**Who needs it and why**
- We weld long steel assemblies on contract inside customers' plants, with cells that we build, install and maintain ourselves. Long seams now take several set-ups, and every re-clamping costs accuracy.

**Product**
- A six-axis arm for laser and arc welding that travels on a floor track, complete with welding set, laser source, cooling and operator's console.

**Performance**
- Payload 20 kg at a tool flange to ISO 9409-1-50-7-M6.
- Reach at least 1,850 mm from the base's turning axis to the wrist centre.
- Track travel at least 4,000 mm, at 1 m/s.
- Base rotation at least 270° with welding hoses on, and 330° when stripped for other jobs.
- Beam within 0.2 mm of the joint, though clamped parts may lie 3 mm off.

**Site**
- The track's floor footprint is at most 1,000 mm wide. Track and carriage, at both ends of travel, stay within 8,000 mm of length.
- Floors may be 25 mm out of level.
- At most 3,000 kg with all floor units; no single lift above 1,500 kg.
- 380 V three-phase supply.
- Spatter and grinding dust everywhere; the arm is IP65.
- The laser fibre must not bend tighter than 200 mm radius.
- Mechanical stops on the track and the three main arm axes, as ISO 10218-1 expects.

**Volume, cost and making**
- 60 systems a year.
- Build cost €120,000 each, floor units included.
- We have a general fabrication and machine shop, plastics printing, paint and assembly. Regular suppliers cover castings, forgings, mouldings, gears, heat treatment, plating, electronics and large-bed machining.

# The design

**What the seam asks for**

The long axis and the arm have different jobs. The track gives 4 m of seam, while the arm reaches over the work and holds the head's angle. I size the arm first, because its torque loads everything below it.

I choose a shoulder 160 mm ahead of the turning axis, a lower arm of 890 and a forearm of 1,035 that lies 50 above the elbow axis. Stretched out, that is 160 + 890 + √(1,035² + 50²) = 2,086 mm. At the flange the payload alone asks 20 × 9.81 × 2.116 = 415 N m of the shoulder. With links, drives and hoses I estimate 1,900 N m, still to be tested.

A balancer would relieve the shoulder, but it adds a wearing part and takes the room behind the lower arm, where the hoses must swing. I do without it. The shoulder gets a 5 kW motor of 15.9 N m and a 144:1 cycloidal reducer: 15.9 × 144 × 0.85 = 1,946 N m, entered as 1,940. That leaves only 2 %, the tightest torque in the arm.

**Seven drives, few sizes**

The €120,000 aim speaks against special drives. Track, A1 and A2 share one motor, and A1 and A2 share one reducer. At 200°/s A1 turns its motor at 200 × 144 / 6 = 4,800 rpm, under the 5,000 limit. A3 has a 2.3 kW motor and 141:1: 7.2 × 141 × 0.85 = 863 N m, against an estimated 745.

In the wrist, cycloidal units would be too heavy so far out, so A4 to A6 use 50:1 strain wave reducers. A4 and A5 are driven by belts of 40 to 24 teeth, which keep the motors out of the hollow shafts. Each gives 1.91 × 83.3 × 0.8 = 127 N m. At 430°/s their motors run at 5,970 rpm of 6,000, so more ratio isn't available.

**Turning further than a fixed stop allows**

A dog 13° wide and a fixed key 20° wide leave 327° of rotation, short of the 330° asked. So the dog drags a loose ring. It meets the ring's tooth at 167° either way and pushes it 20° more, until the ring meets the key. The hard stop is then at 187°, and the software limit at 185°. On A2 and A3 a cast lug with a rubber ring meets a steel segment held by the reducer's own screws.

**The track**

A ball screw is the precise choice, but a 40 mm one of 5 m would whirl at about 1.5 × 10⁸ × 34 / 5,000² ≈ 200 rpm, and 1 m/s on a 40 mm lead needs 1,500. Rack and pinion has no such limit. A 24-tooth pinion of 38.2 mm pitch radius behind a 10:1 gearbox runs at 1 m/s with the motor at 2,500 rpm, and pushes with 15.9 × 10 × 0.95 / 0.0382 = 3,950 N. About 710 kg move, carriage included, so that is 5.6 m/s² before the motor's own inertia.

Two size 35 rails stand 490 apart. A2's peak of 4,900 N m becomes 10 kN a side, or 5 kN a block, on blocks rated at 60.2 kN.

A heavy free-standing bed would use up the 3,000 kg, so the bed is light and anchored. Two 150 × 150 × 8 tubes lie on eight cross plates at 810 pitch. With 11 kN between two plates a tube sags about 0.04 mm. Each plate has a jack screw at both ends, with two anchor rods beside it; the floor is drilled through plate and pad once the bed is level.

At the ends of travel, hydraulic absorbers meet the end plates; each takes 740 J. With the motor at 3,000 rpm the track would run at 1.2 m/s. The moving mass would carry ½ × 710 × 1.2² = 511 J, and with the motor's rotor I allow 660 J. Should a limit switch fail, the drive's peak of 8,700 N over the 50 mm stroke would make it 660 + 8,700 × 0.05 = 1,095 J, 48 % too much. So the drive itself, not the path program, holds the motor to 2,500 rpm and to its rated current. That leaves 660 / 1.2² + 3,950 × 0.05 = 656 J. The limit switches still cut the drive before that: their cam covers the last 260 mm, and braking, which would need 220 from 1.2 m/s, needs at most 183 from 1 m/s.

With a fifth allowed for an uneven stroke, the absorber pushes with 656 / (0.05 × 0.8) = 16,400 N, 162 mm inside the end plate's nearest screws. That bends the plate's 260 × 20 section, less two 14 mm screw holes, with 172 N/mm², half of its yield point, and pulls the worst screw with 35 kN of the 49 that an M12 of class 8.8 bears.

**Shapes that follow from sixty a year**

Die casting can't repay its dies at this volume, and links milled from solid waste most of the block. Base, lower arm, elbow, forearm and wrist are sand cast in A356 with cores, then milled at the seats. That asks for draft, even walls and stock on machined faces. The column is ductile iron, since its narrow neck carries the whole shoulder and aluminium would flex about 2.4 times as much.

The bed, pedestal and deck are sawn tube and laser-cut plate, welded. The bed is stress relieved before the rail seats on both sides are milled in one set-up, with a rib against which rail and rack are pushed. Covers and the pinion guard are printed in PA12, which needs no tooling.

**Getting the lines through**

The fibre's 200 mm bend sets the energy chain's radius at 210. The chain's bend moves half as far as the carriage. At the right-hand end of travel its outer edge is at 1,990 + 1,955 / 2 + 237 = 3,204 mm from the bed's middle, beyond the end plate. The trough's floor therefore runs on through a notch to 3,249.

The arm's harness, the dress pack and the wire conduit rise through the 72 mm pipe of the A1 reducer and fill less than half of it. Loose lengths between clamps take the twist. The dress pack then hangs in a bow behind the lower arm. In A4 and A5 an acetal tube keeps the leads off the fast shaft.

**Finding the joint**

Parts that lie 3 mm off can't be welded from a taught path alone, however well the arm repeats. A laser line sensor rides beside the head and corrects the path. Head, torch, sensor and bracket take 16 kg of the payload, and hoses 2.

**Building and servicing it**

The bed is set, levelled and anchored; then come rails, racks, carriage and pedestal. Base and column are joined on the bench with the A1 reducer and stop between them, and go onto the pedestal as one. Then come the deck, the lower arm with the A2 drive and the elbow with the A3 drive. The A4 drive is assembled and its belt tensioned on the front plate at the bench, and comes out again as one unit. Covers give access to the motors of A3 and A5 and to the plugs in the wrist. Reamed holes at each joint take a mastering gauge after a motor change.

**Check against the brief**

- Payload 20 kg: to be tested at full stretch. The estimate leaves 2 % at A2, and each 100 mm that the load's centre stands out from the flange asks about 20 N m more. Before release the torque has to be worked out from the model's masses; above 1,940 N m A2 needs a stronger motor, above 1,960 a larger reducer too.
- Flange: met; seven M6 and a 6 mm pin hole on a 50 circle, 31.5 bore. The reducer's screws, on a circle of 72, need a flange wider than the standard's 63. On its 122 tools could centre only in the bore, so a step of 63 stands 6 mm above it. The screws' heads lie 1 mm under the rim, clear of a tool that grips the step; their sunk seats nick its edge by 0.5 mm at eight places.
- Reach: met, 2,086 mm against 1,850.
- Travel and speed: 1 m/s is met, at 2,500 rpm. Of the 4,550 mm between the absorbers the limit switches leave about 4,015, so the 4,000 is met only narrowly; the switching points are to be tested, and if they take more than the spare 15 mm, the cam must be shortened.
- Base rotation: met, 370° bare (330° asked). With hoses (270° asked) the controller holds it to 300°, A4 and A5 to ±120° and A6 to ±180°; at 122° of A5 the laser head's fibre socket would meet the forearm.
- Beam within 0.2 mm: to be tested with the sensor running. Pinion and rack are drawn with 0.3 mm of play, too much for a seam across the track: the drive plate's slots must set them closer, and the errors of sensor, arm and track be added up.
- Footprint width: met, 900 mm of 1,000 over the cross plates.
- Length: met, 3,785 + 3,249 = 7,034 mm of 8,000. At the left-hand end the equipment deck hangs 765 mm past the end plate. That space and the arm's whole reach need a fence that stops the laser's light, with the floor units moved back behind it and a gate whose interlock stops drives, laser and arc.
- Floor level: met for 25 mm; from its normal height the bed can rise 32 mm on the anchor rods and sink 50.
- Mass: to be checked with the robot controller. The estimate is 2,710 kg without its cabinet and the cables, which leaves 290 kg for both. The heaviest lift is met: the bed, at 1,320 kg of 1,500.
- Supply: met by the welding set, laser, chiller and console, at 380 V three-phase. The robot controller with its seven drives comes in a cabinet of its own, which I order for the same supply.
- IP65: gaskets and shaft seals are provided; to be tested. The track is open, and misses what the site asks: guards stand beside the rails and round the pinion, but spatter from above is left to the scrapers on the blocks. Rails and rack need roll-up steel covers between carriage and end plates, a strip on each side of the energy chain; room for the rolls has to be found without taking any travel, and the strips' sag over the rails has to be checked. The chain is open as well, and needs closed links to shield fibre and hoses.
- Fibre bend: met in the chain, at 205 mm even on the inside of its bundle; the rest of its way is to be tested over the arm's full motion.
- Stops: provided on the track and A1 to A3; the track's get 656 J of their 740 even while the motor pushes. On A1 steel meets steel: at 200°/s and full stretch the payload alone brings ½ × 20 × (2.277 × 3.49)² = 632 J to a key on three M8 screws. It needs a buffer, and the stops of A2 and A3 a sum of their own. Impacts to be tested after that.
- Cost: not costed. Shared drives, sand castings, and plate and tube work serve it. Suppliers' prices and our hours must be added up against the €120,000 before release.

One more weak spot is the elbow casting, which is hard to feed where the A3 barrel joins the shell. The first one gets X-rayed there.

I haven't yet drawn the fence, the rail covers, the chain's closed links or the buffer of A1 into the model that follows. All four hold up its release. The covers' mass comes off the 290 kg left for controller and cables; the fence is built to suit each plant, and isn't among the floor units that the brief names.

design.py (build123d, millimetres) builds the pieces and their assembly, and ends with product, the parts list, where each made piece names the folder of its shop programs. Its other words: bodies: what moves as one, the first standing still; joins: how the copies of a body hold; joints: a tree, each at 0 in the pose drawn; stops: copies that meet at the end of a range; couples: gears, screws, belts and cables; followers: pushed along until they touch; cables: drawn only; order: each copy with the way it comes from, and how far; show: about six seconds of the product at work; stands: false if it is held, hung or bolted down; mounted: what a wall, door or bench holds; pushed: stays until it is moved on; yearly: how many are made in a year; spec: the ratings, loads, sizes and flows of such a product; drives: what moves each axis; tools: tool points with their payload. Part 1 of 6:

FILE: design.py
"""Six-axis laser and arc welding arm on a rack-and-pinion floor track."""

import math
from bisect import bisect
from collections import defaultdict, namedtuple
from functools import cache
from itertools import accumulate

from build123d import *


# ---------------------------------------------------------------- axes
ARM_X, ARM_Z = 360, 610  # the arm's foot on its pedestal
A2_FORWARD, A2_UP = 160, 575
LOWER_ARM, A4_UP, FOREARM, WRIST = 890, 50, 1035, 191
RANGES = {"A1": (-185, 185), "A2": (-185, 65), "A3": (-138, 163), "A4": (-350, 350), "A5": (-130, 130), "A6": (-350, 350)}
POSE = {"A1": 0, "A2": -90, "A3": 90, "A4": 0, "A5": 90, "A6": 0}

# ---------------------------------------------------------------- materials and standard parts
STEEL, MILD, SHEET, IRON, CAST, ALLOY = "structural steel S355", "mild steel S235", "steel DC01", "ductile iron", "aluminium A356", "aluminium 6061-T6"
RUBBER, FOAM, ACETAL, C45 = "rubber NBR", "foam", "acetal (POM)", "steel C45"
PITCH = {3: 0.5, 4: 0.7, 5: 0.8, 6: 1, 8: 1.25, 10: 1.5, 12: 1.75, 16: 2, 20: 2.5}
CLEAR = {3: 3.4, 4: 4.5, 5: 5.5, 6: 6.6, 8: 9, 10: 11, 12: 13.5, 16: 17.5}
CAP_HEAD = {3: (5.5, 2.5), 4: (7, 3), 5: (8.5, 4), 6: (10, 5), 8: (13, 6), 10: (16, 8), 12: (18, 10), 16: (24, 14)}  # ISO 4762: head, key
WASHER = {5: (5.3, 10, 1), 6: (6.4, 12, 1.6), 8: (8.4, 16, 1.6), 10: (10.5, 20, 2), 12: (13, 24, 2.5), 16: (17, 30, 3)}  # ISO 7089: bore, outside, thickness
BUTTON_HEAD = {4: (7.6, 2.2, 2.5), 5: (9.5, 2.75, 3), 6: (10.5, 3.3, 4)}  # ISO 7380: head, height, key
NUT = {6: (10, 5.2), 16: (24, 14.8), 20: (30, 18)}  # ISO 4032: flats, height
FIT, SPIGOT_FIT = 0.04, 0.08  # play of a pilot, and of the spigots of cycloidal reducers and root flange, taken off the pilot
LEAD_IN, PIN_PRESS, PIN_PLAY = 0.5, 0.03, 0.02  # a dowel is pressed into one piece, and slides into the other
STOCK, DRAFT = 3, 1.5  # on the machined faces of castings, and on their flats
GASKET, SQUEEZED = 1, 0.8  # the connector plate's gasket as cut and as fitted
FOAM_GASKET, COLLAR = 3, 2  # closed-cell EPDM gaskets of the nylon covers, and the collars round the screws that set their squeeze
GAUGE = (4, 5)
SPARE_THREAD, SPARE_BOSS = 8, (16, 15)  # the links have spare M6 threads for hose holders; in the closed ones a boss lies behind each

# ---------------------------------------------------------------- drives
Motor = namedtuple("Motor", "flange plate pilot pcd screw length shaft reach key")
LARGE_MOTOR = Motor(130, 12, 110, 145, 8, 265, 24, 57, 8)  # track, A1, A2
ELBOW_MOTOR = Motor(110, 12, 95, 130, 8, 200, 19, 40, 6)  # A3
SMALL_MOTOR = Motor(60, 7, 50, 70, 4, 118, 14, 30, 5)  # A6
BELT_MOTOR = Motor(70, 7, 60, 82, 5, 146, 14, 30, 5)  # A4 and A5
PILOT_HEIGHT = 3
Cycloid = namedtuple("Cycloid", "flange thick body spigot depth pcd screw output height out_pcd out_screw")
MAIN_GEAR = Cycloid(320, 35, 262, 256, 45, 292, 10, 220, 65, 150, 12)  # A1 and A2, hollow
ELBOW_GEAR = Cycloid(250, 30, 200, 196, 55, 226, 8, 160, 55, 110, 10)
CASE_SCREWS, OUTPUT_SCREWS, OUTPUT_RECESS = 16, 12, 4
DOWEL, DOWEL_LENGTH = 10, 20  # clocks each link on its cycloidal reducer
SMALL_DOWEL, SMALL_DOWEL_LENGTH, SMALL_DOWEL_DEPTH = 6, 16, 10  # front plate, wrist joints and head adapter
DOWEL_HOLE, SMALL_DOWEL_HOLE = (DOWEL + PIN_PLAY, DOWEL_LENGTH / 2 + 1), (SMALL_DOWEL + PIN_PLAY, SMALL_DOWEL_LENGTH - SMALL_DOWEL_DEPTH + 1)
SLOT_ROOM, BONDED_DEPTH = 2, 15  # a link's slot is that much longer than wide; the dowel of A3 sits that deep in its carrier
MOTOR_OFFSET, MOTOR_BACK = 115, 155  # A1 and A2 motors from the reducer's axis and seat
PIPE, PIPE_BORE, PIPE_BACK = 80, 72, 97  # cable pipe of the hollow reducer
PIPE_SEAL, PIPE_SEAL_Z, PIPE_CAP = (100, 10), 372, 9  # DIN 3760 80 x 100 x 10 under the column's roof; the end cap in the pipe of A2, which the lower arm backs
CENTRE_GEAR_RATIO, MAIN_RATIO, ELBOW_RATIO, WAVE_RATIO, TRACK_RATIO = 4.5, 32, 141, 50, 10
Wave = namedtuple("Wave", "flange thick body depth pcd screw output height out_count cup shaft")
ROOT_WAVE = Wave(170, 22, 140, 8, 122, 6, 170, 24, 12, 102, 44)  # A4, size 40: its outer ring is the output
HOLLOW_WAVE = Wave(176, 24, 115, 32.5, 156, 5, 97, 28, 12, 83, 44)  # A5, size 32
FLANGE_WAVE = Wave(136, 18, 90, 36, 118, 4, 88, 22, 8, 64, 24)  # A6, size 25
WAVE_SCREWS, WAVE_OUT_PCD, WAVE_RECESS, WAVE_SINK, WAVE_BORE = 12, 72, 3, 6, 36
WAVE_INPUT, WAVE_INPUT_PCD, WAVE_INPUT_BACK = 54, 45, 39.5
ROOT_OUT_PCD, ROOT_HUB, ROOT_CASE_THREAD, ROOT_OUT_THREAD = 158, 88, 13, 15
LEAD_TUBE, LEAD_TUBE_FLANGE = (25, 32, 95), (56, 3)  # turns with the output of A4 or A5, and keeps the leads off the fast shaft and its pulley
BIG_TEETH, SMALL_TEETH, BELT_PITCH, BELT_WIDTH, PULLEY_WIDTH = 40, 24, 5, 15, 20  # HTD 5M
A4_SPAN, A4_SPAN_ANGLE, A5_SPAN = 94, 14, 220  # belts of 350 and 600
MOTOR_PLATE, MOTOR_PLATE_SLOTS, SPACER = 5, ((17, 46), (17, -46), (-46, 0)), 40

# ---------------------------------------------------------------- hard stops; they lie a little beyond the ranges
OVERRUN, STOP_THICK = 1.5, 12
STOP_LUG, STOP_RING = 44, (64, 20)  # a cast lug at each end of the lower arm, and the rubber ring on it
SHOULDER_LUG_RADIUS, ELBOW_LUG_RADIUS, ELBOW_STOP_THICK = 188, 160, 10
RACE, RACE_Z, RACE_PLAY = 404, 244, 0.4  # A1 turns more than once round, so its dog drags a ring in the base's rim against a key
DRAG_RING, DRAG_THICK, DRAG_TRAVEL, DOG_ANGLE, KEY_ANGLE, KEY_THREAD = 368, 20, 20, 6.5, 10, 16

# ---------------------------------------------------------------- clamps of the harness and the dress pack: DIN 3015-1, groups 4 and 5
Clamp = namedtuple("Clamp", "bore length height pitch")
HARNESS_CLAMP, DRESS_CLAMP, CLAMP_WIDTH = Clamp(32, 59, 42, 40), Clamp(40, 71, 58, 52), 30
HARNESS_CLAMP_X, HARNESS_CLAMP_Y, ROOF_THREAD = 105, 3, 16
DRESS_ARM, DRESS_ARM_Z, DRESS_CLAMP_Y = (230, 50, 8), 50, 155  # on the back of the wire guide's bracket
DRESS_BRACKET, DRESS_BRACKET_X, DRESS_SHEET, DRESS_SCREWS = (110, 205, 50), 70, 5, (36, 45)  # on the back of the elbow: width, height, foot
P_CLIP, CLIP_POST, CLIP_AT = (13, 12, 1.4, 14.5), 30, (74, -14.5)  # holds the leads of A6 between the belt's runs: bore, width, band, screw from the bore

# ---------------------------------------------------------------- base
FOOT, FOOT_THICK, FOOT_BOLTS, FOOT_PINS = 400, 28, 330, ((175, -100), (-175, 100))
BELL = ((196, 20), (191, 50), (174, 108), (150, 160), (144, 186), (160, 211), (212, 236))  # radius, height
BELL_ROOM = ((184, 20), (180, 48), (164, 104), (140, 157), (132, 186), (118, 205))
RIM_RADIUS, RIM_TOP, RIM_WALL, BASE_PLATE_UNDER, BASE_BORE, BASE_FACED = 212, 260, 10, 205, 84, 256
BOX_WIDTH, BOX_HEIGHT, BOX_Z, BOX_BACK, BOX_RIM, BOX_THREAD = 220, 150, 110, 285, 17, 12  # connector box
PARTITION, PARTITION_GLANDS = (194, 204), ((-45, -30), (15, -30))  # closes the connector box from the open bell
Socket = namedtuple("Socket", "x length screws cut_out")  # heavy-duty rectangular connectors, sizes 16 B and 6 B
MOTOR_SOCKET, DATA_SOCKET = Socket(-42, 113, (103, 32), (82, 35)), Socket(60, 80, (70, 32), (48, 35))
CONNECTOR_PLATE, SOCKET_Z, SOCKET_WIDTH, SOCKET_HEIGHT, SOCKET_BACK, STANDOFF_STUD = 5, -32, 43, 94, 14, 5
BOARD, BOARD_CORNER, BOARD_HOLES, BOARD_Z, STANDOFF = (180, 64, 1.6), 2, (85, 54, 3, 2), 22, 10  # resolver converter
BUS_PLUG, RESOLVER_PLUGS = (-62, 25), sorted((side * (16 + 24 * k), -25) for side in (-1, 1) for k in range(3))  # on the board
SEGMENT_Z, SEGMENT_THICK, SEGMENT_WIDTH, SEGMENT_ARC, SEGMENT_TAB = 238, 15, 10, (-44, 28), (44, 13)  # zero mark segment on the rim

# ---------------------------------------------------------------- rotating column
A1_SEAT_Z, A2_SEAT_X, A2_MOTOR_LEAN, SEAT_RING = 290, -70, 35, 28
DISC = ((222, 265), (220, 302), (206, 338), (152, 384), (0, 389))  # radius, height
BARREL = ((176, A2_SEAT_X - STOCK), (186, -45), (188, 0), (186, 58), (160, 80), (0, 83))  # radius, x
NECK = ((322, 50, 204, -112, 112, 3, 0), (362, 48, 204, -100, 104, 3, 0), (402, 48, 222, -66, 78, 3, 0), (450, 54, 268, -58, 70, 3, 0), (500, 62, 290, -54, 66, 3, 0))
SKIRT, SKIRT_LIP, CASE_THREAD, GREASE_THREAD, GREASE_DEPTH = 214, 192, 18, 8, 19  # the lip keeps the drag ring in its race
LIP_FACED, LIP_RELIEF = 408, 2  # the lip is milled back over the drag ring and the key's screws
ROOF_UNDER, ROOF_FILLET = 370, 18  # the roof of the A1 gear room carries the neck: its underside at the wall, and their blend
MOTOR_PAD, PAD_BORE, PAD_THREAD = 146, 15, 16
LUG_X, LUG_Y, LUG_Z, LUG_THREAD = 240, 70, 304, 16  # transport bosses
GUIDE_PAD, GUIDE_FACED, GUIDE_SCREWS, GUIDE_RISE, GUIDE_REACH, GUIDE_THREAD = (-36, -45, 760), 66, 40, 96, 38, 11  # wire guide

# ---------------------------------------------------------------- lower arm: along it, outer and inner x, half depth, fullness
LINK = ((-140, -252, -62, 144, 2.7), (80, -286, -84, 140, 2.9), (170, -304, -116, 130, 3.3), (290, -314, -160, 111, 3.8), (430, -324, -192, 95, 4),
        (600, -334, -208, 86, 4), (720, -333, -198, 91, 3.7), (810, -320, -170, 103, 3.1), (1002, -296, -148, 112, 2.7))
LINK_WALL, LINK_PLATE, LINK_BORE, A3_SEAT_X = 9, 22, 58, -150
LOWER_SCOOP, UPPER_SCOOP = (28, 136, 94), (LOWER_ARM - 14, 98, 70)  # centre along the arm, half length, half width
SCOOP_END, SCOOP_RIB, SCOOP_RIB_LEAN = -360, (50, 10), 30  # where the ribs beside the lower scoop meet the plate, and their thickness
CLIP_BOSSES, CLIP_THREAD = ((350, -288, 122), (480, -296, 108)), 8  # along, x, reach to the rear

# ---------------------------------------------------------------- elbow housing: y, z from and to, x from and to, fullness
A4_SEAT_Y, FRONT_PLATE = -300, 20
ELBOW = ((A4_SEAT_Y + FRONT_PLATE - STOCK, -51, 151, -101, 166, (3.6, 2), 0), (-205, -70, 151, -103, 164, (3.5, 2.1), 0),
         (-105, -116, 151, -108, 156, (3.4, 2.3), 0), (-30, -138, 151, -114, 148, (3.4, 2.5), 0), (152, -136, 151, -116, 146, (3.8, 2.6), 0))
ELBOW_WALL, ELBOW_RIM, FRONT_OUTLINE, FRONT_OPENING, FRONT_SINK = 8, 17, (100, 68), (70, 53), (11, 7)
FRONT_RELIEF = (25, 33)  # lets the tip of the A4 motor's plate pass: radius, and centre from the motor's axis
HATCH, HATCH_X, HATCH_LEAN, HATCH_COVER = (95, 62, 195), 172, 18, 16  # side opening, by which the A3 and A4 motors come out
ELBOW_RING, ELBOW_FACED, ELBOW_THREAD, FRONT_THREAD, HATCH_THREAD, RIB_THREAD = 24, 270, 17, 14, 11, 13
Gland = namedtuple("Gland", "thread pitch length flats height bore socket")
HARNESS_GLAND = Gland(36, 2, 10, 44, 24, 28, 33)
GLAND_AT, GLAND_DEPTH = (-112, -195, 88), 45
FEEDER_RIBS, FEEDER_RIB_Z, FEEDER_SCREWS, INSULATOR = (-141, 63), 156, 90, (120, 25, 30)
BUSH, BUSH_COLLAR = (6.2, 8, 4), (14, 3)  # keep the weld current from the feeder's screws

# ---------------------------------------------------------------- forearm: along it from the wrist centre, x from and to, half height, fullness
ROOT_FLANGE, ROOT_WEB, ROOT_PILOT, ROOT_SPIGOT, ROOT_SINK = 176, 13, 97, 2.5, (11, 6.5)  # the black ring between the A4 reducer and the forearm
FOREARM_ROOT = FOREARM + A4_SEAT_Y - ROOT_WAVE.height - ROOT_WEB
TUBE = ((-FOREARM_ROOT - STOCK, -72, 72, 72, 2), (-570, -69, 69, 69, 2), (-450, -66, 66, 66, 2), (-385, -72, 78, 72, 2.2),
        (-305, -80, 102, 78, 2.6), (-230, -80, 116, 78, 3), (-144, -76, 118, 76, 3.2))
FOREARM_WALL, ROOT_PLATE, A5_SEAT_X, CHEEK_X, CHEEK_OUTLINE = 7, 15, 70, 105, (88, 66)
MOUTH, MOTOR_WINDOW, CABLE_BORE, LEAD_HOLE, LEAD_DEPTH, LEAD_HOLE_Y, BELT_COVER = 86, BELT_MOTOR.flange + 6, 44, 18, 25, 165, 48
CHEEK_FACED, CHEEK_THREAD, PLATE_THREAD = 180, 14, 9

# ---------------------------------------------------------------- wrist housing: z, x from and to, half depth, fullness
A6_SEAT_Z, WRIST_SIDE_X, WRIST_PORT, WRIST_COVER, WRIST_COVER_PCD = -150, -100, 92, 124, 108
NOSE = ((A6_SEAT_Z - STOCK, -68, 68, 68, 2), (-134, -75, 68, 72, 2.3), (-104, -91, 66, 83, 3.3), (-55, -97, 62, 88, 4), (88, -97, 62, 88, 4.2))
WRIST_WALL, WRIST_PLATE, NOSE_RING, NOSE_THREAD, PORT_THREAD = 7, 10, 17, 10, 9
TOOL_FLANGE, TOOL_PCD, TOOL_CENTRE, TOOL_PIN = 122, 50, 31.5, 6  # ISO 9409-1-50-7-M6
TOOL_STEP = (63, 6)  # its outside, and how far it stands above the rim with the reducer's screws

# ---------------------------------------------------------------- welding head, from the tool flange's face
ADAPTER, ADAPTER_PILOT, UPRIGHT_Y, UPRIGHT, GUSSET, GUSSET_X = (130, 140, 15), 4, -70, (130, 350, 12), 8, 56
HEAD_SCREWS, HEAD_SCREW_Z, BLOCK = (60, 150), -175, (90, 190, 50)
BEAM_X, BEAM_Y, LENS_Z, FOCUS = 65, -190, -392, 300
WIRE_LAG, STICK_OUT = 3, 18  # the wire meets the work this far from the focus, and from its contact tip
TORCH_X, TORCH_D, TORCH_ARM, TORCH_ARM_SCREWS, CLAMP_Z, CLAMP = 188, 36, 12, ((44, -25), (44, -65)), -175, (56, 60)
CLAMP_BORE, SLEEVE_END = 42, 4  # a slit sleeve insulates the torch from its clamp, and stands out at both ends
SENSOR, SENSOR_AT, SENSOR_ARM_Z, SENSOR_ARM, SENSOR_ARM_BAR = (155, 110, 125), (-166, -190, -355), -306, 40, 25

# ---------------------------------------------------------------- track bed
BED, BED_WIDTH, BED_Z, BED_TOP, END_PLATE = 6000, 700, 90, 350, 20
BEAM, BEAM_WALL, BEAM_MIDDLE, BEAM_CAP, CAP_SCREWS = 150, 8, 272, 15, 90
FEET, FOOT_PITCH, CROSS_PLATE, CROSS_TUBE, PAD, BOLT_Y, STUD_PITCH = 8, 810, (190, 900, 20), 100, (200, 100, 20), 400, 120
ANCHOR, ANCHOR_HOLE = 140, 20  # the floor is drilled through cross plate and pad
SEAT, SEAT_MIDDLE, SEAT_THREAD = (2000, 120, 30), 232, 18
SEAT_Z = BED_Z + BEAM + SEAT[2]
RAIL_Y, RAIL, RAIL_PITCH, RAIL_SINK = 245, (34, 29), 80, 12  # size 35
LONG_RAIL, SHORT_RAIL = 3600, 2400  # their joints lie off those of the seats, and off each other
DATUM, RACK_DOWEL = 4, (8, 40)  # rail and rack are pushed against the two sides of a rib on the seat; a dowel takes each rack's thrust
RUNNER, RUNNER_HEIGHT, RUNNER_SCREWS, RUNNER_X = (138, 70), 55, (72, 50), (ARM_X - 300, ARM_X + 300)
MODULE, TOOTH_PITCH, PINION_TEETH, RACK, RACK_LINE, RACK_SCREW_Y, RACK_SCREWS, RACK_START, RACKS = 3, 10, 24, (1000, 29), 180, 196, 125, -2125, 5
GUARD, GUARD_LENGTH, GUARD_LOW, GUARD_LIP, GUARD_SCREW_Z, GUARD_SCREWS, GUARD_HOLE = 3, 2994, 198, 56, 214, 580, 7.5
TROUGH_Y, TROUGH, TROUGH_WALL = -57, (1498, 184, 64), 2
TROUGH_X = [(k - 1.5) * BED / 4 for k in range(4)]
TROUGH_Z = BED_Z + CROSS_TUBE
RUN_OUT, RUN_OUT_LIP, RUN_OUT_CORNER = 250, 20, 8  # the last trough runs on through the end plate, under the chain's bend at the end of the travel
NOTCH = 190  # in the end plates, in line with the trough
BUFFER, BUFFER_STUD, BUFFER_Y, BUFFER_Z = (36, 50), 10, 215, 330
# The absorbers under the carriage meet the end plates first: 656 J at 1 m/s, with the motor's rotor and its rated push
ABSORBER, ABSORBER_REACH, ABSORBER_STROKE, ABSORBER_Y, ABSORBER_FOOT, ABSORBER_SCREWS = (45, 120), 65, 50, 65, (80, 50, 56), (60, 30)
BED_EARTH, EARTH_THREAD = (150, 240), 10  # on the end plate
CHAIN, CHAIN_PITCH, CHAIN_RADIUS, CHAIN_START, CHAIN_BEND, CHAIN_END = (150, 54), 67, 210, -2900, 1990, 965
SWITCH_X = (-2125, 250, 2250)  # left limit, home, right limit

# ---------------------------------------------------------------- carriage
CARRIAGE_X, CARRIAGE_WIDTH, CARRIAGE, CARRIAGE_SINK = (-340, 980), 566, 24, (15, 11)
CARRIAGE_Z = SEAT_Z + RUNNER_HEIGHT + CARRIAGE
TRAVEL = (ABSORBER_REACH - BED / 2 - CARRIAGE_X[0], BED / 2 - ABSORBER_REACH - CARRIAGE_X[1])
PINION_RADIUS = PINION_TEETH * TOOTH_PITCH / math.tau
DRIVE_X, DRIVE_PLATE, DRIVE_SCREWS, GEARBOX_LENGTH = 810, (220, 170, 12), (190, 130), 150
PEDESTAL_FOOT, PEDESTAL_BOLTS, PEDESTAL_TOP, LEG, LEG_PITCH, BRACE = (500, 400, 19), (450, 150), 19, 80, 300, (60, 40)
DECK_X, DECK_WIDTH, DECK, BEARER, BEARER_Y, DECK_FOOT, DECK_FOOT_X = (-1190, 105), 580, 5, (60, 50), 250, (310, 560, 10), -180
DECK_Z = CARRIAGE_Z + DECK_FOOT[2] + 2 * BEARER[1] + DECK
SOURCE, SOURCE_X, COOLER, COOLER_X, JUNCTION, JUNCTION_X = (300, 550, 505), -785, (300, 540, 290), -462, (365, 580, 295), -102
UNIT_SCREWS = (220, 380)  # under the power source and the cooler
CLEANER_AT, PUMP_AT, CHAIN_POST, POST_BEND = (680, -190), (885, -205), 8, 12
OIL_HOLE, CARRIAGE_EARTH = (830, -120), (780, -20)

# ---------------------------------------------------------------- floor units: middle of the front, width, depth, height
CONSOLE_AT, CONSOLE = (-1320, 2270), (620, 1260, 1210)
LASER_AT, LASER = (-450, 2375), (695, 1040, 1350)
CHILLER_AT, CHILLER, FAN, FAN_Y = (445, 2365), (760, 1500, 975), 620, (370, 1135)


# ================================================================ modelling helpers
ON, UNDER = (Align.CENTER, Align.CENTER, Align.MIN), (Align.CENTER, Align.CENTER, Align.MAX)
CUT = Mode.SUBTRACT


def frame(origin, out, x=None):
    """A place whose z points out of the work."""
    return Location(Plane(origin=origin, z_dir=out, x_dir=x))


def circle_of(at, pcd, count, start=0):
    return [at * Rot(0, 0, start + 360 * k / count) * Pos(pcd / 2, 0) for k in range(count)]


def grid_of(at, x_pitch, y_pitch, x_count=2, y_count=2):
    return [at * Pos((i - (x_count - 1) / 2) * x_pitch, (j - (y_count - 1) / 2) * y_pitch) for i in range(x_count) for j in range(y_count)]


def raised(spots, by):
    return [at * Pos(0, 0, by) for at in spots]


def turned_over(spots, by=0):
    """The same holes seen from the other side, that far along."""
    return [at * Pos(0, 0, by) * Rot(180, 0, 0) for at in spots]


def within(at, spots):
    return [at * spot for spot in spots]


def holes(spots, d, depth):
    with Locations(*spots):
        Cylinder(d / 2, depth, align=UNDER, mode=CUT)


def seat(at, d, depth):
    """A machined bore with its lead-in."""
    holes([at], d, depth)
    with Locations(at):
        Cone(d / 2, d / 2 + LEAD_IN, LEAD_IN, align=UNDER, mode=CUT)


def block(xs, ys, zs, mode=Mode.ADD):
    with Locations((sum(xs) / 2, sum(ys) / 2, sum(zs) / 2)):
        Box(abs(xs[1] - xs[0]), abs(ys[1] - ys[0]), abs(zs[1] - zs[0]), mode=mode)


def rod(a, b, d, tip=None, mode=Mode.ADD):
    way = Vector(b) - Vector(a)
    with Locations(frame(a, way)):
        if tip is None:
            Cylinder(d / 2, way.length, align=ON, mode=mode)
        else:
            Cone(d / 2, tip / 2, way.length, align=ON, mode=mode)


def outline(*corners):
    """A flat face through corners (x, y), or (x, y, radius) where one is rounded."""
    face = Face(Wire.make_polygon([c[:2] for c in corners]))
    for x, y, radius in (c for c in corners if len(c) == 3):
        face = face.fillet_2d(radius, [face.vertices().sort_by_distance((x, y, 0))[0]])
    return face if face.normal_at().Z > 0 else -face


def rounded_rectangle(w, h, r):
    return outline((-w / 2, -h / 2, r), (w / 2, -h / 2, r), (w / 2, h / 2, r), (-w / 2, h / 2, r))


def turned(*corners, at=Location(), mode=Mode.ADD):
    """Revolves corners (radius, z) about the z of a place."""
    revolve(at * (Plane.XZ * outline(*corners)), Axis(at), mode=mode)


def ring(inner, outer, zs, mode=Mode.ADD):
    turned((inner / 2, zs[0]), (outer / 2, zs[0]), (outer / 2, zs[1]), (inner / 2, zs[1]), mode=mode)


def egg(big, small, span):
    """Two circles, at the origin and at x = span, and their tangents."""
    c = (big - small) / span
    s = math.sqrt(1 - c * c)
    a, b, d, e = (big * c, big * s), (big * c, -big * s), (span + small * c, -small * s), (span + small * c, small * s)
    return Face(Wire([Edge.make_three_point_arc(a, (-big, 0), b), Edge.make_line(b, d), Edge.make_three_point_arc(d, (span + small, 0), e), Edge.make_line(e, a)]))


def sector(inner, outer, start, end):
    """The part of a ring between two radii and two angles."""
    rims = [[Vector(r, 0).rotate(Axis.Z, a) for a in (start, (start + end) / 2, end)] for r in (inner, outer)]
    face = Face(Wire([*(Edge.make_three_point_arc(*rim) for rim in rims), *(Edge.make_line(rims[0][k], rims[1][k]) for k in (0, 2))]))
    return face if face.normal_at().Z > 0 else -face


def slab(at, face, height, mode=Mode.ADD):
    extrude(at * face, amount=abs(height), dir=Plane(at).z_dir * math.copysign(1, height), mode=mode)


def drafted_pad(at, w, h, r, height, draft=2):
    """A boss that narrows as it rises from its place."""
    less = height * math.tan(math.radians(draft))
    loft([at * rounded_rectangle(w + 2 * less, h + 2 * less, r + less), at * Pos(0, 0, height) * rounded_rectangle(w, h, r)])


def gable(at, reach):
    """Gives a flat face its draft: takes off what stands over a low roof, whose ridge runs along the place's y."""
    fall = reach * math.tan(math.radians(DRAFT))
    slab(at * Pos(0, reach) * Rot(90, 0, 0), outline((-reach, -fall), (0, 0), (reach, -fall), (reach, 3), (-reach, 3)), 2 * reach, CUT)


def section(x, y0, y1, z0, z1, n, mid, slope):
    """The outline across X at x: y0 to y1 wide at height mid, z0 to z1 high. n: 2 an ellipse, 3 full. Both halves lean in from mid by the draft."""
    y, half, edges = (y0 + y1) / 2, (y1 - y0) / 2, []
    for high, power in zip((z1 - mid, z0 - mid), n):
        lean = min(slope * abs(high), 0.6 * half)
        turns = [k * math.pi / 400 for k in range(401)]
        rise = [abs(math.sin(t)) ** (2 / power) if 0 < k < 400 else 0 for k, t in enumerate(turns)]
        fine = [Vector(x, y + (half - lean * r) * math.copysign(abs(math.cos(t)) ** (2 / power), math.cos(t)), mid + high * r) for t, r in zip(turns, rise)]
        run = [0, *accumulate((b - a).length for a, b in zip(fine, fine[1:]))]
        spots = [(bisect(run, s := run[-1] * k / 12) - 1, s) for k in range(1, 12)]
        points = [fine[0], *(fine[i] + (fine[i + 1] - fine[i]) * ((s - run[i]) / (run[i + 1] - run[i])) for i, s in spots), fine[-1]]
        ways = [Vector(0, -lean, way * high).normalized() * (run[-1] / 12) for way in (1, -1)]
        edges.append(Edge.make_spline(points, ways, parameters=list(range(13)), scale=False))
    return Wire(edges)


def rounded(s, depth, how):
    """Rows that close the end s over depth: a "dome", a barrel about "y", or "flat" with an edge of that radius."""
    x, y0, y1, z0, z1, n, mid = s
    y, out = (y0 + y1) / 2, []
    for f in (0.12, 0.2, 0.3, 0.4, 0.5, 0.6, 0.7, 0.8, 0.87, 0.93, 0.97, 0.99, 1):
        fy, fz = {"dome": (f, f), "y": (1 - 0.2 * (1 - f) ** 2, f), "flat": (1, 1)}[how]
        edge = abs(depth) * (1 - f) * (how == "flat")
        out.append((x + depth * (1 - math.sqrt(1 - f * f)), y + (y0 - y) * fy + edge, y + (y1 - y) * fy - edge, mid + (z0 - mid) * fz + edge, mid + (z1 - mid) * fz - edge, n, mid))
    return out


def even(rows):
    """Rows at even steps, on curves that pass through the given ones and never overshoot them."""
    flat = [(*r[:5], *(r[5] if isinstance(r[5], tuple) else (r[5], r[5])), r[6]) for r in rows]
    steps = [math.hypot(b[0] - a[0], max(abs(v - u) for u, v in zip(a[1:5], b[1:5]))) for a, b in zip(flat, flat[1:])]
    rates = [[(v - u) / h for u, v in zip(a, b)] for a, b, h in zip(flat, flat[1:], steps)]
    slopes = [rates[0], *([2 * p * q / (p + q) if p * q > 0 else 0 for p, q in zip(a, b)] for a, b in zip(rates, rates[1:])), rates[-1]]
    out, count = [], min(max(round(sum(steps) / 15), 20), 40)
    for i in range(count):
        s, k = i * sum(steps) / (count - 1), 0
        while k < len(steps) - 1 and s > steps[k]:
            s, k = s - steps[k], k + 1
        t, h = s / steps[k], steps[k]
        r = [(1 + 2 * t) * (1 - t) ** 2 * a + t * (1 - t) ** 2 * h * p + t * t * (3 - 2 * t) * b + t * t * (t - 1) * h * q for a, b, p, q in zip(flat[k], flat[k + 1], slopes[k], slopes[k + 1])]
        out.append((*r[:5], (r[5], r[6]), r[7]))
    return out


def sculpt(rows, at, wall=0.0, start=None, end=None, rim=0.0):
    """A smooth solid along the plane's X through rows (x, y0, y1, z0, z1, n, mid); with wall, the room inside it, which ends a rim short of a square end."""
    if wall:
        slope = lambda k, i: (rows[min(k + 1, len(rows) - 1)][i] - rows[max(k - 1, 0)][i]) / (rows[min(k + 1, len(rows) - 1)][0] - rows[max(k - 1, 0)][0])
        rows = [(r[0], *(r[i] + wall * math.hypot(1, slope(k, i)) * (1 if i % 2 else -1) for i in range(1, 5)), *r[5:]) for k, r in enumerate(rows)]
    for way, how in ((1, start), (-1, end)):
        first, rest = (rows[0], list(rows[1:])) if way > 0 else (rows[-1], list(rows[-2::-1]))
        first = (first[0] + way * (wall if how else rim), *first[1:])
        rows = ((rounded(first, way * max(how[0] - wall, 1), how[1]) if how else [first]) + rest)[::way]
    rows = even(rows)
    near = [(rows[max(k - 1, 0)], rows[min(k + 1, len(rows) - 1)]) for k in range(len(rows))]
    steep = [min(math.hypot(1, max(abs(b[1] - a[1]), abs(b[2] - a[2])) / (b[0] - a[0])), 4) for a, b in near]
    return Solid.make_loft([at * section(*r, math.tan(math.radians(DRAFT)) * s) for r, s in zip(rows, steep)])


def mirrored_rows(rows):
    return [(x, y0, y1, -half, half, n, 0) for x, y0, y1, half, n in rows]


# ================================================================ seats and hole patterns that pieces share
X, Y, Z = Vector(1, 0, 0), Vector(0, 1, 0), Vector(0, 0, 1)
LEAN = Vector(0, math.sin(math.radians(A2_MOTOR_LEAN)), math.cos(math.radians(A2_MOTOR_LEAN)))
# A reducer's seat: z toward its output, x toward its motor. Each stands in the coordinates of the link that carries its case.
A1_SEAT = frame((0, 0, A1_SEAT_Z), -Z, Y)
A2_SEAT = frame((A2_SEAT_X, -A2_FORWARD, A2_UP), -X, LEAN)
A3_SEAT = frame((A3_SEAT_X, 0, 0), -X, Z)
A4_SEAT = frame((0, A4_SEAT_Y, A4_UP), -Y, X) * Rot(0, 0, A4_SPAN_ANGLE)
A5_SEAT = frame((A5_SEAT_X, 0, 0), -X, Y)
A6_SEAT = frame((0, 0, A6_SEAT_Z), -Z, X)
MAIN_MOTOR = Pos(MOTOR_OFFSET, 0, -MOTOR_BACK)
# The links' origins in the product.
AT_FOOT = Pos(ARM_X, 0, ARM_Z)
AT_A2 = AT_FOOT * Pos(0, -A2_FORWARD, A2_UP)
AT_A3 = AT_A2 * Pos(0, 0, LOWER_ARM)
AT_A5 = AT_A3 * Pos(0, -FOREARM, A4_UP)
AT_TOOL = AT_A5 * Pos(0, 0, -WRIST)


def motor_holes(m, at=Location()):
    """The threads under a motor whose shaft points along z."""
    return turned_over(circle_of(at, m.pcd, 4, 45))


def case_holes(g, at=Location()):
    count = CASE_SCREWS if isinstance(g, Cycloid) else WAVE_SCREWS
    return circle_of(at, g.pcd, count, 180 / count)


def output_holes(g, at=Location()):
    pcd, count = (g.out_pcd, OUTPUT_SCREWS) if isinstance(g, Cycloid) else (ROOT_OUT_PCD if g is ROOT_WAVE else WAVE_OUT_PCD, g.out_count)
    return circle_of(at * Pos(0, 0, g.height), pcd, count, 180 / count)


def output_dowel(g, at=Location()):
    return at * Pos(g.output / 2 - 13 if isinstance(g, Cycloid) else (ROOT_OUT_PCD if g is ROOT_WAVE else WAVE_OUT_PCD) / 2, 0, g.height)


def output_face(g, at, depth):
    """The face of the link whose recess of that depth takes the output."""
    return turned_over([at], g.height - depth)[0]


def dowel_slot(g):
    """The outline and depth of the slot that takes a reducer's dowel. It points at the recess, so that the dowel only sets the angle"""
    width, depth = DOWEL_HOLE if isinstance(g, Cycloid) else SMALL_DOWEL_HOLE
    return Pos(-SLOT_ROOM / 2, 0) * egg(width / 2, width / 2, SLOT_ROOM), depth


def cut_dowel_slot(g, at):
    shape, depth = dowel_slot(g)
    slab(output_dowel(g, at), shape, depth, CUT)


def output_seat(g, at, depth, grip):
    """Cuts the recess, the bolt holes and the dowel's slot by which a link sits on a reducer's output."""
    seat(output_face(g, at, depth), g.output, depth)
    holes(turned_over(output_holes(g, at)), CLEAR[g.out_screw if isinstance(g, Cycloid) else 5], grip + 1)
    cut_dowel_slot(g, at)


def gauge_holes(spots):
    holes(raised(spots, 2), GAUGE[0], GAUGE[1] + 2)


def spare_threads(spots, depth=SPARE_THREAD):
    holes(raised(spots, 2), 6, depth + 2)


def on_barrel(x, radius, angle):
    """A place on a barrel about x, that far above its front."""
    return Rot(-angle, 0, 0) * frame((x, -radius, 0), -Y)


# ================================================================ the arm's castings
# Each has a skin and a room, with stock on the faces that are machined afterwards. The foundry delivers those of A356 in temper T6.
BASE_TOP = A1_SEAT_Z - MAIN_GEAR.height + OUTPUT_RECESS
BOX_FACE = frame((0, BOX_BACK, BOX_Z), Y, -X)
BOX_HOLES = grid_of(Location(), (BOX_WIDTH - 50) / 2, BOX_HEIGHT - BOX_RIM, 3, 2)
PARTITION_HOLES = [BOX_FACE * Pos(*spot, PARTITION[1] - BOX_BACK) for spot in PARTITION_GLANDS]
FOOT_HOLES = grid_of(Pos(0, 0, FOOT_THICK), FOOT_BOLTS, FOOT_BOLTS)
FOOT_PIN_HOLES = [frame((x, y, 0), -Z) for x, y in FOOT_PINS]
SEGMENT_SCREWS = [Rot(0, 0, a) * frame((0, -RIM_RADIUS, SEGMENT_Z + SEGMENT_THICK / 2), -Y) for a in (SEGMENT_ARC[0] + 8, SEGMENT_ARC[1] - 8)]
AT_RACE = Pos(0, 0, RACE_Z) * Rot(0, 0, 90)  # x toward the key, at the rear
KEY_HOLES = [Rot(0, 0, a) * Pos((RACE + DRAG_RING) / 4, 0) for a in (-6.5, 0, 6.5)]


@cache
def base_skin():
    with BuildPart() as skin:
        with BuildSketch(Plane.XZ):
            with BuildLine():
                Spline(*BELL)
                Polyline(BELL[-1], (RIM_RADIUS, RIM_TOP), (RACE / 2 - STOCK, RIM_TOP), (RACE / 2 - STOCK - 1, RACE_Z + STOCK), (DRAG_RING / 2 + 1, RACE_Z + STOCK), (DRAG_RING / 2, 238), (170, 234),
                         (140, BASE_TOP - 3), (126, BASE_TOP - 3), (124, BASE_TOP + STOCK), (0, BASE_TOP + STOCK), (0, BELL[0][1]), BELL[0])
            make_face()
        revolve(axis=Axis.Z)
        loft([Pos(0, 0, -STOCK) * rounded_rectangle(FOOT + 2, FOOT + 2, 36), Pos(0, 0, FOOT_THICK) * rounded_rectangle(FOOT, FOOT, 35)])
        for corner in range(45, 360, 90):  # a rib on each side of each bolt
            for side in (-27, 27):
                slab(Rot(0, 0, corner) * frame((0, side + 5, 0), -Y, X), outline((120, 20), (232, 20), (228, 40, 20), (152, 203), (120, 203)), 10)
        slab(BOX_FACE * Pos(0, 0, STOCK), rounded_rectangle(BOX_WIDTH, BOX_HEIGHT, 22), -190)
        slab(AT_RACE * Pos(0, 0, -8), sector(170, RACE / 2, -KEY_ANGLE, KEY_ANGLE), -KEY_THREAD)  # boss for the key's screws
    return skin.part


@cache
def base_room():
    with BuildPart() as room:
        with BuildSketch(Plane.XZ):
            with BuildLine():
                Spline(*BELL_ROOM)
                Polyline(BELL_ROOM[-1], (BASE_BORE / 2, BASE_PLATE_UNDER), (BASE_BORE / 2, BASE_TOP + STOCK), (0, BASE_TOP + STOCK), (0, -STOCK), (BELL_ROOM[0][0] + 1, -STOCK), BELL_ROOM[0])
            make_face()
        revolve(axis=Axis.Z)
        slab(BOX_FACE * Pos(0, 0, PARTITION[0] - BOX_BACK), rounded_rectangle(BOX_WIDTH - 18, BOX_HEIGHT - 18, 14), -119)
    return room.part


@cache
def box_room():
    with BuildPart() as room:
        slab(BOX_FACE * Pos(0, 0, STOCK), rounded_rectangle(BOX_WIDTH - 2 * BOX_RIM, BOX_HEIGHT - 2 * BOX_RIM, 10), -25)
        slab(BOX_FACE * Pos(0, 0, -20), rounded_rectangle(BOX_WIDTH - 18, BOX_HEIGHT - 18, 14), PARTITION[1] - BOX_BACK + 20)
    return room.part


@cache
def make_base():
    with BuildPart() as base:
        add(base_skin())
        add([base_room(), box_room()], mode=CUT)
        block((-FOOT, FOOT), (-FOOT, FOOT), (-2 * STOCK, 0), CUT)
        holes([Pos(0, 0, BASE_TOP + 5)], BASE_FACED, 5)
        block((-BOX_WIDTH, BOX_WIDTH), (BOX_BACK, BOX_BACK + 5), (0, RIM_TOP), CUT)
        output_seat(MAIN_GEAR, A1_SEAT, OUTPUT_RECESS, BASE_TOP - OUTPUT_RECESS - BASE_PLATE_UNDER)
        holes(FOOT_HOLES, CLEAR[16], FOOT_THICK)
        holes(FOOT_PIN_HOLES, *DOWEL_HOLE)
        holes(within(BOX_FACE, BOX_HOLES), 5, BOX_THREAD)
        holes(PARTITION_HOLES, HARNESS_GLAND.thread, PARTITION[1] - PARTITION[0])
        holes([Pos(0, 0, RIM_TOP)], RACE, RIM_TOP - RACE_Z)
        holes(within(AT_RACE, KEY_HOLES), 8, KEY_THREAD)
        holes(raised(SEGMENT_SCREWS, 1), 5, RIM_WALL + 2)
    return base.part


NECK_PLANE = Plane(origin=(0, 0, 0), x_dir=Z, z_dir=X)
A2_AXIS = frame((0, -A2_FORWARD, A2_UP), X, LEAN)
LUGS = [frame((x * LUG_X, y * LUG_Y, LUG_Z), X * x) for x in (-1, 1) for y in (-1, 1)]
COLUMN_SEATS = ((A1_SEAT, 332, 190), (A2_SEAT, 360, 236))  # and how far seat and motor pad are faced
GUIDE_HOLES = grid_of(Pos(GUIDE_PAD), 0, GUIDE_SCREWS, 1, 2)
A1_PORTS = [frame((x * 100, 62, DISC[3][1] + 1.5), Z) for x in (-1, 1)]  # grease goes in at a nipple, and out at a relief valve
A2_PORTS = [A2_AXIS * Pos(-62, y * 82, BARREL[4][1] + 1) for y in (-1, 1)]
PIPE_SEAL_SEAT = frame((0, 0, PIPE_SEAL_Z), -Z)
LIP_FACE = frame((0, 0, DISC[0][1] + LIP_RELIEF), -Z)
ROOF_FALL = math.degrees(math.atan2(DISC[4][1] - DISC[3][1], DISC[3][0]))
ROOF_CLAMPS = [Pos(0, HARNESS_CLAMP_Y, DISC[4][1]) * Rot(0, side * ROOF_FALL, 0) * Pos(side * HARNESS_CLAMP_X, 0) * Rot(0, 0, -90 * side) for side in (-1, 1)]  # y runs outward
ROOF_HOLES = [spot for at in ROOF_CLAMPS for spot in grid_of(at, HARNESS_CLAMP.pitch, 0, 2, 1)]
COLUMN_GAUGES = [frame((0, -221, 284), -Y), frame((-58, -A2_FORWARD - 182, A2_UP), -Y)]
A1_MOTOR_BOSS = ((0, MOTOR_OFFSET, 330), (0, MOTOR_OFFSET, A1_SEAT_Z + MOTOR_BACK - 17), 130)


@cache
def column_skin():
    with BuildPart() as skin:
        turned((0, DISC[0][1]), DISC[0], (*DISC[1], 60), (*DISC[2], 40), (*DISC[3], 40), DISC[4])
        turned((0, BARREL[0][1]), BARREL[0], (*BARREL[1], 40), BARREL[2], (*BARREL[3], 16), (*BARREL[4], 16), BARREL[5], at=A2_AXIS)
        add(sculpt(NECK, NECK_PLANE))
        pad_top = A1_SEAT_Z + MOTOR_BACK + STOCK
        rod(*A1_MOTOR_BOSS)
        for way in (X, -X):
            drafted_pad(frame((0, MOTOR_OFFSET, pad_top - 13), way, Y), LARGE_MOTOR.flange, 26, 2, LARGE_MOTOR.flange / 2, 1.2)
        drafted_pad(A2_AXIS * Pos(MOTOR_OFFSET + 8, 0), MOTOR_PAD + 16, MOTOR_PAD, 24, A2_SEAT_X + MOTOR_BACK + STOCK)
        drafted_pad(frame((0, GUIDE_PAD[1], GUIDE_PAD[2] - 45), -X, Y), 66, 94, 4, 22 - GUIDE_PAD[0])
        for lug in LUGS:
            rod((lug * Pos(0, 0, -50)).position, lug.position, 50, 44)
    return skin.part

@cache
def column_rooms():
    """The skirt's hollow with the A1 gear room, and the A2 gear room."""
    bore, low = MAIN_GEAR.spigot / 2 - STOCK, DISC[0][1]
    with BuildPart() as lower:
        turned((0, low), (SKIRT_LIP, low), (SKIRT_LIP, low + 7), (SKIRT, low + 9, 3), (SKIRT - 2, 300), (199, 332), (152, 371), (149, 371), (149, 326), (164, A1_SEAT_Z + SEAT_RING), (164, A1_SEAT_Z - STOCK), (0, A1_SEAT_Z - STOCK))
        rod(*A1_MOTOR_BOSS, mode=CUT)
        turned((0, low), (bore, low), (bore, A1_SEAT_Z + SEAT_RING - 4), (140, A1_SEAT_Z + SEAT_RING + 2), (140, ROOF_UNDER, ROOF_FILLET), (PIPE_SEAL[0] / 2 + 5, PIPE_SEAL_Z),
               (PIPE_SEAL[0] / 2 - STOCK, PIPE_SEAL_Z), (PIPE_SEAL[0] / 2 - STOCK, 379), (PIPE / 2 + 2, 379), (PIPE / 2 + 2, DISC[-1][1]), (0, DISC[-1][1]))
        turned((0, 338), (50, 338, 6), (57, 350), (57, A1_SEAT_Z + MOTOR_BACK - 14), (52, A1_SEAT_Z + MOTOR_BACK - 14), (52, A1_SEAT_Z + MOTOR_BACK + 2 * STOCK),
               (0, A1_SEAT_Z + MOTOR_BACK + 2 * STOCK), at=Pos(0, MOTOR_OFFSET))
    face = A2_SEAT_X + MOTOR_BACK
    with BuildPart() as upper:
        turned((0, A2_SEAT_X - STOCK), (bore, A2_SEAT_X - STOCK), (bore, A2_SEAT_X + SEAT_RING), (178, A2_SEAT_X + SEAT_RING + 2, 6), (180, 0), (178, 54, 10), (157, 72, 10), (0, 74), at=A2_AXIS)
        turned((0, 20), (57, 20), (57, face - 14), (52, face - 14), (52, face + STOCK), (0, face + STOCK), at=A2_AXIS * Pos(MOTOR_OFFSET, 0))
    return lower.part, upper.part


@cache
def make_column():
    with BuildPart() as column:
        add(column_skin())
        for room in column_rooms():
            add(room, mode=CUT)
        for at, across, pad in COLUMN_SEATS:
            holes(raised([at], 5), across, 5)
            seat(at, MAIN_GEAR.spigot, SEAT_RING + 2)
            holes(case_holes(MAIN_GEAR, at), MAIN_GEAR.screw, CASE_THREAD)
            motor = turned_over([at * MAIN_MOTOR])[0]
            holes(raised([motor], 5), pad, 5)
            seat(motor, LARGE_MOTOR.pilot, PAD_BORE)
            holes(motor_holes(LARGE_MOTOR, at * MAIN_MOTOR), LARGE_MOTOR.screw, PAD_THREAD)
        seat(PIPE_SEAL_SEAT, *PIPE_SEAL)
        holes(raised([LIP_FACE], 5), LIP_FACED, 5)
        holes(LUGS, 16, LUG_THREAD)
        slab(Pos(GUIDE_PAD) * Pos(0, 10), rounded_rectangle(GUIDE_FACED, 94, 10), 8, CUT)
        holes(GUIDE_HOLES, 6, GUIDE_THREAD)
        holes(raised(A1_PORTS + A2_PORTS, 1), GREASE_THREAD, GREASE_DEPTH)
        holes(ROOF_HOLES, 6, ROOF_THREAD)
        gauge_holes(COLUMN_GAUGES)
    return column.part


CLIP_HOLES = [frame((x, reach, along), Y) for along, x, reach in CLIP_BOSSES]
LINK_PLANE = Plane(origin=(0, 0, 0), x_dir=Z, z_dir=Y)
LINK_ENDS = dict(start=(-LINK[0][0], "dome"), end=(LINK[-1][0] - LOWER_ARM, "dome"))
# The two reducers' seats as the lower arm sees them, and its faces on them.
LINK_SEATS = ((MAIN_GEAR, Pos(0, A2_FORWARD, -A2_UP) * A2_SEAT), (ELBOW_GEAR, Pos(0, 0, LOWER_ARM) * A3_SEAT))
LINK_FACES = (A2_SEAT_X - MAIN_GEAR.height + OUTPUT_RECESS, A3_SEAT_X - ELBOW_GEAR.height + OUTPUT_RECESS)
LINK_ZONES, LINK_FACED, RIDGE = ((-200, 400), (600, 1100)), (316, 246), STOCK + 2
STOP_LUGS = [frame((face + RIDGE, 0, along), X) for face, along in zip(LINK_FACES, (SHOULDER_LUG_RADIUS, LOWER_ARM - ELBOW_LUG_RADIUS))]
LINK_GAUGES = [frame((-143, -144, 0), -Y), frame((-213, 112, LOWER_ARM), Y)]
LINK_SPARES = [frame((x, y, along), -X) for x, along, ys in ((-305, 185, (-21, 21)), (-322, 464, (-58,)), (-333, 685, (-21, 21))) for y in ys]


def scoop(centre, half_length, half_width):
    return Pos(0, centre) * Face(Wire(Edge.make_ellipse(half_width, half_length)))


@cache
def lower_arm_skin():
    with BuildPart() as skin:
        add(sculpt(mirrored_rows(LINK), LINK_PLANE, **LINK_ENDS))
        for face, (low, high) in zip(LINK_FACES, LINK_ZONES):  # flats with their draft
            slab(Pos(face, 0, low), outline((RIDGE, 0), (1, 200), (150, 200), (150, -200), (1, -200)), high - low, CUT)
        for along, x, reach in CLIP_BOSSES:
            rod((x, 50, along), (x, reach, along), 34, 27)
        for lug in STOP_LUGS:
            rod((lug * Pos(0, 0, -STOP_RING[1])).position, (lug * Pos(0, 0, STOP_RING[1])).position, STOP_LUG + 3, STOP_LUG)
    return skin.part


@cache
def lower_arm_room():
    with BuildPart() as room:
        add(sculpt(mirrored_rows(LINK), LINK_PLANE, LINK_WALL, **LINK_ENDS))
        for face, zone in zip(LINK_FACES, LINK_ZONES):
            block((face - LINK_PLATE, 0), (-200, 200), zone, CUT)
        with Locations(Pos(LINK_FACES[0] - LINK_PLATE, 0, SCOOP_RIB[0]) * Rot(0, -SCOOP_RIB_LEAN, 0)):
            Box(400, 400, SCOOP_RIB[1], mode=CUT)
        for face, opening in zip(LINK_FACES, (LOWER_SCOOP, UPPER_SCOOP)):
            slab(frame((face - LINK_PLATE, 0, 0), X, Y), scoop(*opening), SCOOP_END - face + LINK_PLATE)
        for face, along in zip(LINK_FACES, (0, LOWER_ARM)):
            rod((face - LINK_PLATE - 1, 0, along), (face + STOCK + 2, 0, along), LINK_BORE)
        rod((-262, -140, 112), (-262, 140, 112), 16, mode=CUT)  # bridge that the harness is tied to
    return room.part


@cache
def make_lower_arm():
    with BuildPart() as arm:
        add(lower_arm_skin())
        add(lower_arm_room(), mode=CUT)
        for across, (g, at) in zip(LINK_FACED, LINK_SEATS):
            holes([output_face(g, at, OUTPUT_RECESS) * Pos(0, 0, 8)], across, 8)
            output_seat(g, at, OUTPUT_RECESS, LINK_PLATE - OUTPUT_RECESS)
        holes(CLIP_HOLES, 6, CLIP_THREAD)
        gauge_holes(LINK_GAUGES)
        spare_threads(LINK_SPARES, LINK_WALL + 3)
    return arm.part


ELBOW_PLANE = Plane(origin=(0, 0, 0), x_dir=Y, z_dir=X)
ELBOW_END = dict(end=(70, "flat"))
ELBOW_FRONT = A4_SEAT * Pos(0, 0, -FRONT_PLATE)
HATCH_FACE = frame((HATCH_X, 0, 0), X, -Y) * Rot(0, 0, -HATCH_LEAN)
HATCH_SCREWS = [Pos(share * HATCH[2], 0) * Rot(0, 0, a) * Pos(HATCH[0] + share * (HATCH[1] - HATCH[0]) - ELBOW_RIM / 2, 0)
                for share, angles in ((0, (80, 147, -147, -80)), (0.5, (80, -80)), (1, (80, 0, -80))) for a in angles]
FRONT_PINS = circle_of(Location(), 158, 2, 90)
FRONT_SCREWS = [Rot(0, 0, a) * Pos(91, 0) for a in range(50, 311, 52)] + [Pos(A4_SPAN, 0) * Rot(0, 0, a) * Pos(60.5, 0) for a in (-66, -22, 22, 66)]
FEEDER_HOLES = [Pos(x * FEEDER_SCREWS / 2, y, FEEDER_RIB_Z) for y in FEEDER_RIBS for x in (-1, 1)]
GLAND_FACE, ELBOW_BACK = frame(GLAND_AT, -X), Pos(DRESS_BRACKET_X, ELBOW[-1][0], 0)
DRESS_HOLES = grid_of(frame((-22, 0, 35), Y, X), *DRESS_SCREWS)
ELBOW_GAUGES, ELBOW_SPARES = [frame((-138, 127, 0), Y)], [Pos(0, -248, ELBOW[0][2])]


def hatch_outline(less):
    return egg(HATCH[0] - less, HATCH[1] - less, HATCH[2])


@cache
def elbow_skin():
    with BuildPart() as skin:
        add(sculpt(ELBOW, ELBOW_PLANE, **ELBOW_END))
        rod((0, 0, 0), (A3_SEAT_X - STOCK, 0, 0), 262, 254)
        loft([HATCH_FACE * Pos(0, 0, -80) * hatch_outline(-3), HATCH_FACE * Pos(0, 0, STOCK) * hatch_outline(0)])
        rod((GLAND_FACE * Pos(0, 0, -60)).position, GLAND_AT, 60, 54)
        for y in FEEDER_RIBS:
            slab(Pos(0, y, FEEDER_RIB_Z + STOCK), rounded_rectangle(INSULATOR[0], INSULATOR[1] + 1, 8), -65)
    return skin.part


@cache
def elbow_room():
    bore = ELBOW_GEAR.spigot / 2 - STOCK
    with BuildPart() as room:
        add(sculpt(ELBOW, ELBOW_PLANE, ELBOW_WALL, rim=ELBOW_RIM + STOCK, **ELBOW_END))
        turned((0, STOCK), (bore, STOCK), (bore, -ELBOW_RING), (119, -ELBOW_RING - 1, 4), (121, -135), (0, -135), at=A3_SEAT)
        slab(ELBOW_FRONT * Pos(0, 0, STOCK), egg(*FRONT_OPENING, A4_SPAN), -30)
        slab(ELBOW_FRONT * Pos(A4_SPAN + FRONT_RELIEF[1], 0, STOCK), Face(Wire.make_circle(FRONT_RELIEF[0])), -30)
        slab(HATCH_FACE * Pos(0, 0, STOCK), hatch_outline(ELBOW_RIM), -90)
        for spot in ELBOW_SPARES:  # the boss runs on into the front rim, which feeds it
            slab(spot * Rot(0, 0, -90), egg(SPARE_BOSS[0] / 2, SPARE_BOSS[0] / 2, ELBOW_RIM), -SPARE_BOSS[1], CUT)
    return room.part


@cache
def make_elbow_housing():
    with BuildPart() as housing:
        add(elbow_skin())
        add(elbow_room(), mode=CUT)
        holes(raised([A3_SEAT], 5), ELBOW_FACED, 5)
        seat(A3_SEAT, ELBOW_GEAR.spigot, ELBOW_RING + 2)
        holes(case_holes(ELBOW_GEAR, A3_SEAT), ELBOW_GEAR.screw, ELBOW_THREAD)
        slab(ELBOW_FRONT, rounded_rectangle(500, 400, 10), 5, CUT)
        holes(within(ELBOW_FRONT, FRONT_SCREWS), 6, FRONT_THREAD)
        holes(within(ELBOW_FRONT, FRONT_PINS), SMALL_DOWEL - PIN_PRESS, SMALL_DOWEL_DEPTH)
        slab(HATCH_FACE, hatch_outline(-5), 5, CUT)
        holes(within(HATCH_FACE, HATCH_SCREWS), 5, HATCH_THREAD)
        block((-70, 70), (FEEDER_RIBS[0] - 20, FEEDER_RIBS[1] + 20), (FEEDER_RIB_Z, FEEDER_RIB_Z + 5), CUT)
        holes(FEEDER_HOLES, 6, RIB_THREAD)
        holes([GLAND_FACE], HARNESS_GLAND.thread, GLAND_DEPTH)
        holes(raised(within(ELBOW_BACK, DRESS_HOLES), 1), 6, ELBOW_WALL + 3)
        gauge_holes(ELBOW_GAUGES)
        spare_threads(ELBOW_SPARES)
    return housing.part


TUBE_PLANE = Plane(origin=(0, 0, 0), x_dir=-Y, z_dir=Z)
TUBE_END = dict(end=(25, "flat"))
ROOT_SEAT = Pos(0, FOREARM, -A4_UP) * A4_SEAT  # the A4 reducer's seat as the forearm sees it
ROOT_FRONT = Pos(0, 0, ROOT_WAVE.height + ROOT_WEB)  # the root flange's face, from that seat
ROOT_HOLES, ROOT_PIN = case_holes(ROOT_WAVE, ROOT_FRONT), ROOT_FRONT * Pos(ROOT_WAVE.pcd / 2, 0)
ROOT_FACE, ROOT_PIN_HOLE, *ROOT_THREADS = turned_over(within(ROOT_SEAT, [ROOT_FRONT, ROOT_PIN, *ROOT_HOLES]))
CHEEK = frame((CHEEK_X, 0, 0), X, Y)
A5_MOTOR = CHEEK * Pos(A5_SPAN, 0) * Rot(0, 0, 180)
A5_MOTOR_THREADS = [A5_MOTOR * Pos(x, y) for x, y in MOTOR_PLATE_SLOTS]
BELT_COVER_SCREWS = [Pos(x, y * side) for x, y in ((-56, 56), (60, 73), (165, 62), (262, 39)) for side in (-1, 1)]
CLIP_HOLE, A5_GAUGE_ANGLE = CHEEK * Pos(CLIP_AT), 32
FOREARM_GAUGES, FOREARM_SPARES = [on_barrel(86, CHEEK_OUTLINE[0], A5_GAUGE_ANGLE)], [frame((-73, 172, 34), (-5, 0, 1)), frame((-73, 332, 34), (-3, 0, 1))]
MOUTH_FACE = frame((0, -TUBE[-1][0], 0), -Y, Z)


@cache
def forearm_skin():
    with BuildPart() as cheek:
        slab(CHEEK * Pos(0, 0, STOCK), egg(*CHEEK_OUTLINE, A5_SPAN), A5_SEAT_X - CHEEK_X - STOCK)
        gable(frame((A5_SEAT_X + 2, 0, 0), -X, Z), 300)
    with BuildPart() as skin:
        add(sculpt(mirrored_rows(TUBE), TUBE_PLANE, **TUBE_END))
        block((CHEEK_X + STOCK, 200), (0, 500), (-100, 100), CUT)
        gable(MOUTH_FACE * Pos(0, 0, -0.5), 130)
        add(cheek.part)
        rod((A5_SEAT_X + 6, 0, 0), (A5_SEAT_X - STOCK, 0, 0), 174, 173)
    return skin.part


@cache
def forearm_room():
    with BuildPart() as room:
        add(sculpt(mirrored_rows(TUBE), TUBE_PLANE, FOREARM_WALL, rim=ROOT_PLATE + STOCK, **TUBE_END))
        block((CHEEK_X - 14, 200), (0, 500), (-100, 100), CUT)
        rod((0, FOREARM_ROOT + STOCK, 0), (0, FOREARM_ROOT - 30, 0), CABLE_BORE)
        rod(MOUTH_FACE.position, (MOUTH_FACE * Pos(0, 0, -25)).position, MOUTH)
        slab(A5_MOTOR * Pos(0, 0, STOCK), rounded_rectangle(MOTOR_WINDOW, MOTOR_WINDOW, 8), -40)
        holes(FOREARM_SPARES, *SPARE_BOSS)
    return room.part


@cache
def cheek_bore():
    with BuildPart() as bore:
        rod((A5_SEAT_X - STOCK, 0, 0), (CHEEK_X + STOCK, 0, 0), HOLLOW_WAVE.body - 2 * STOCK)
    return bore.part
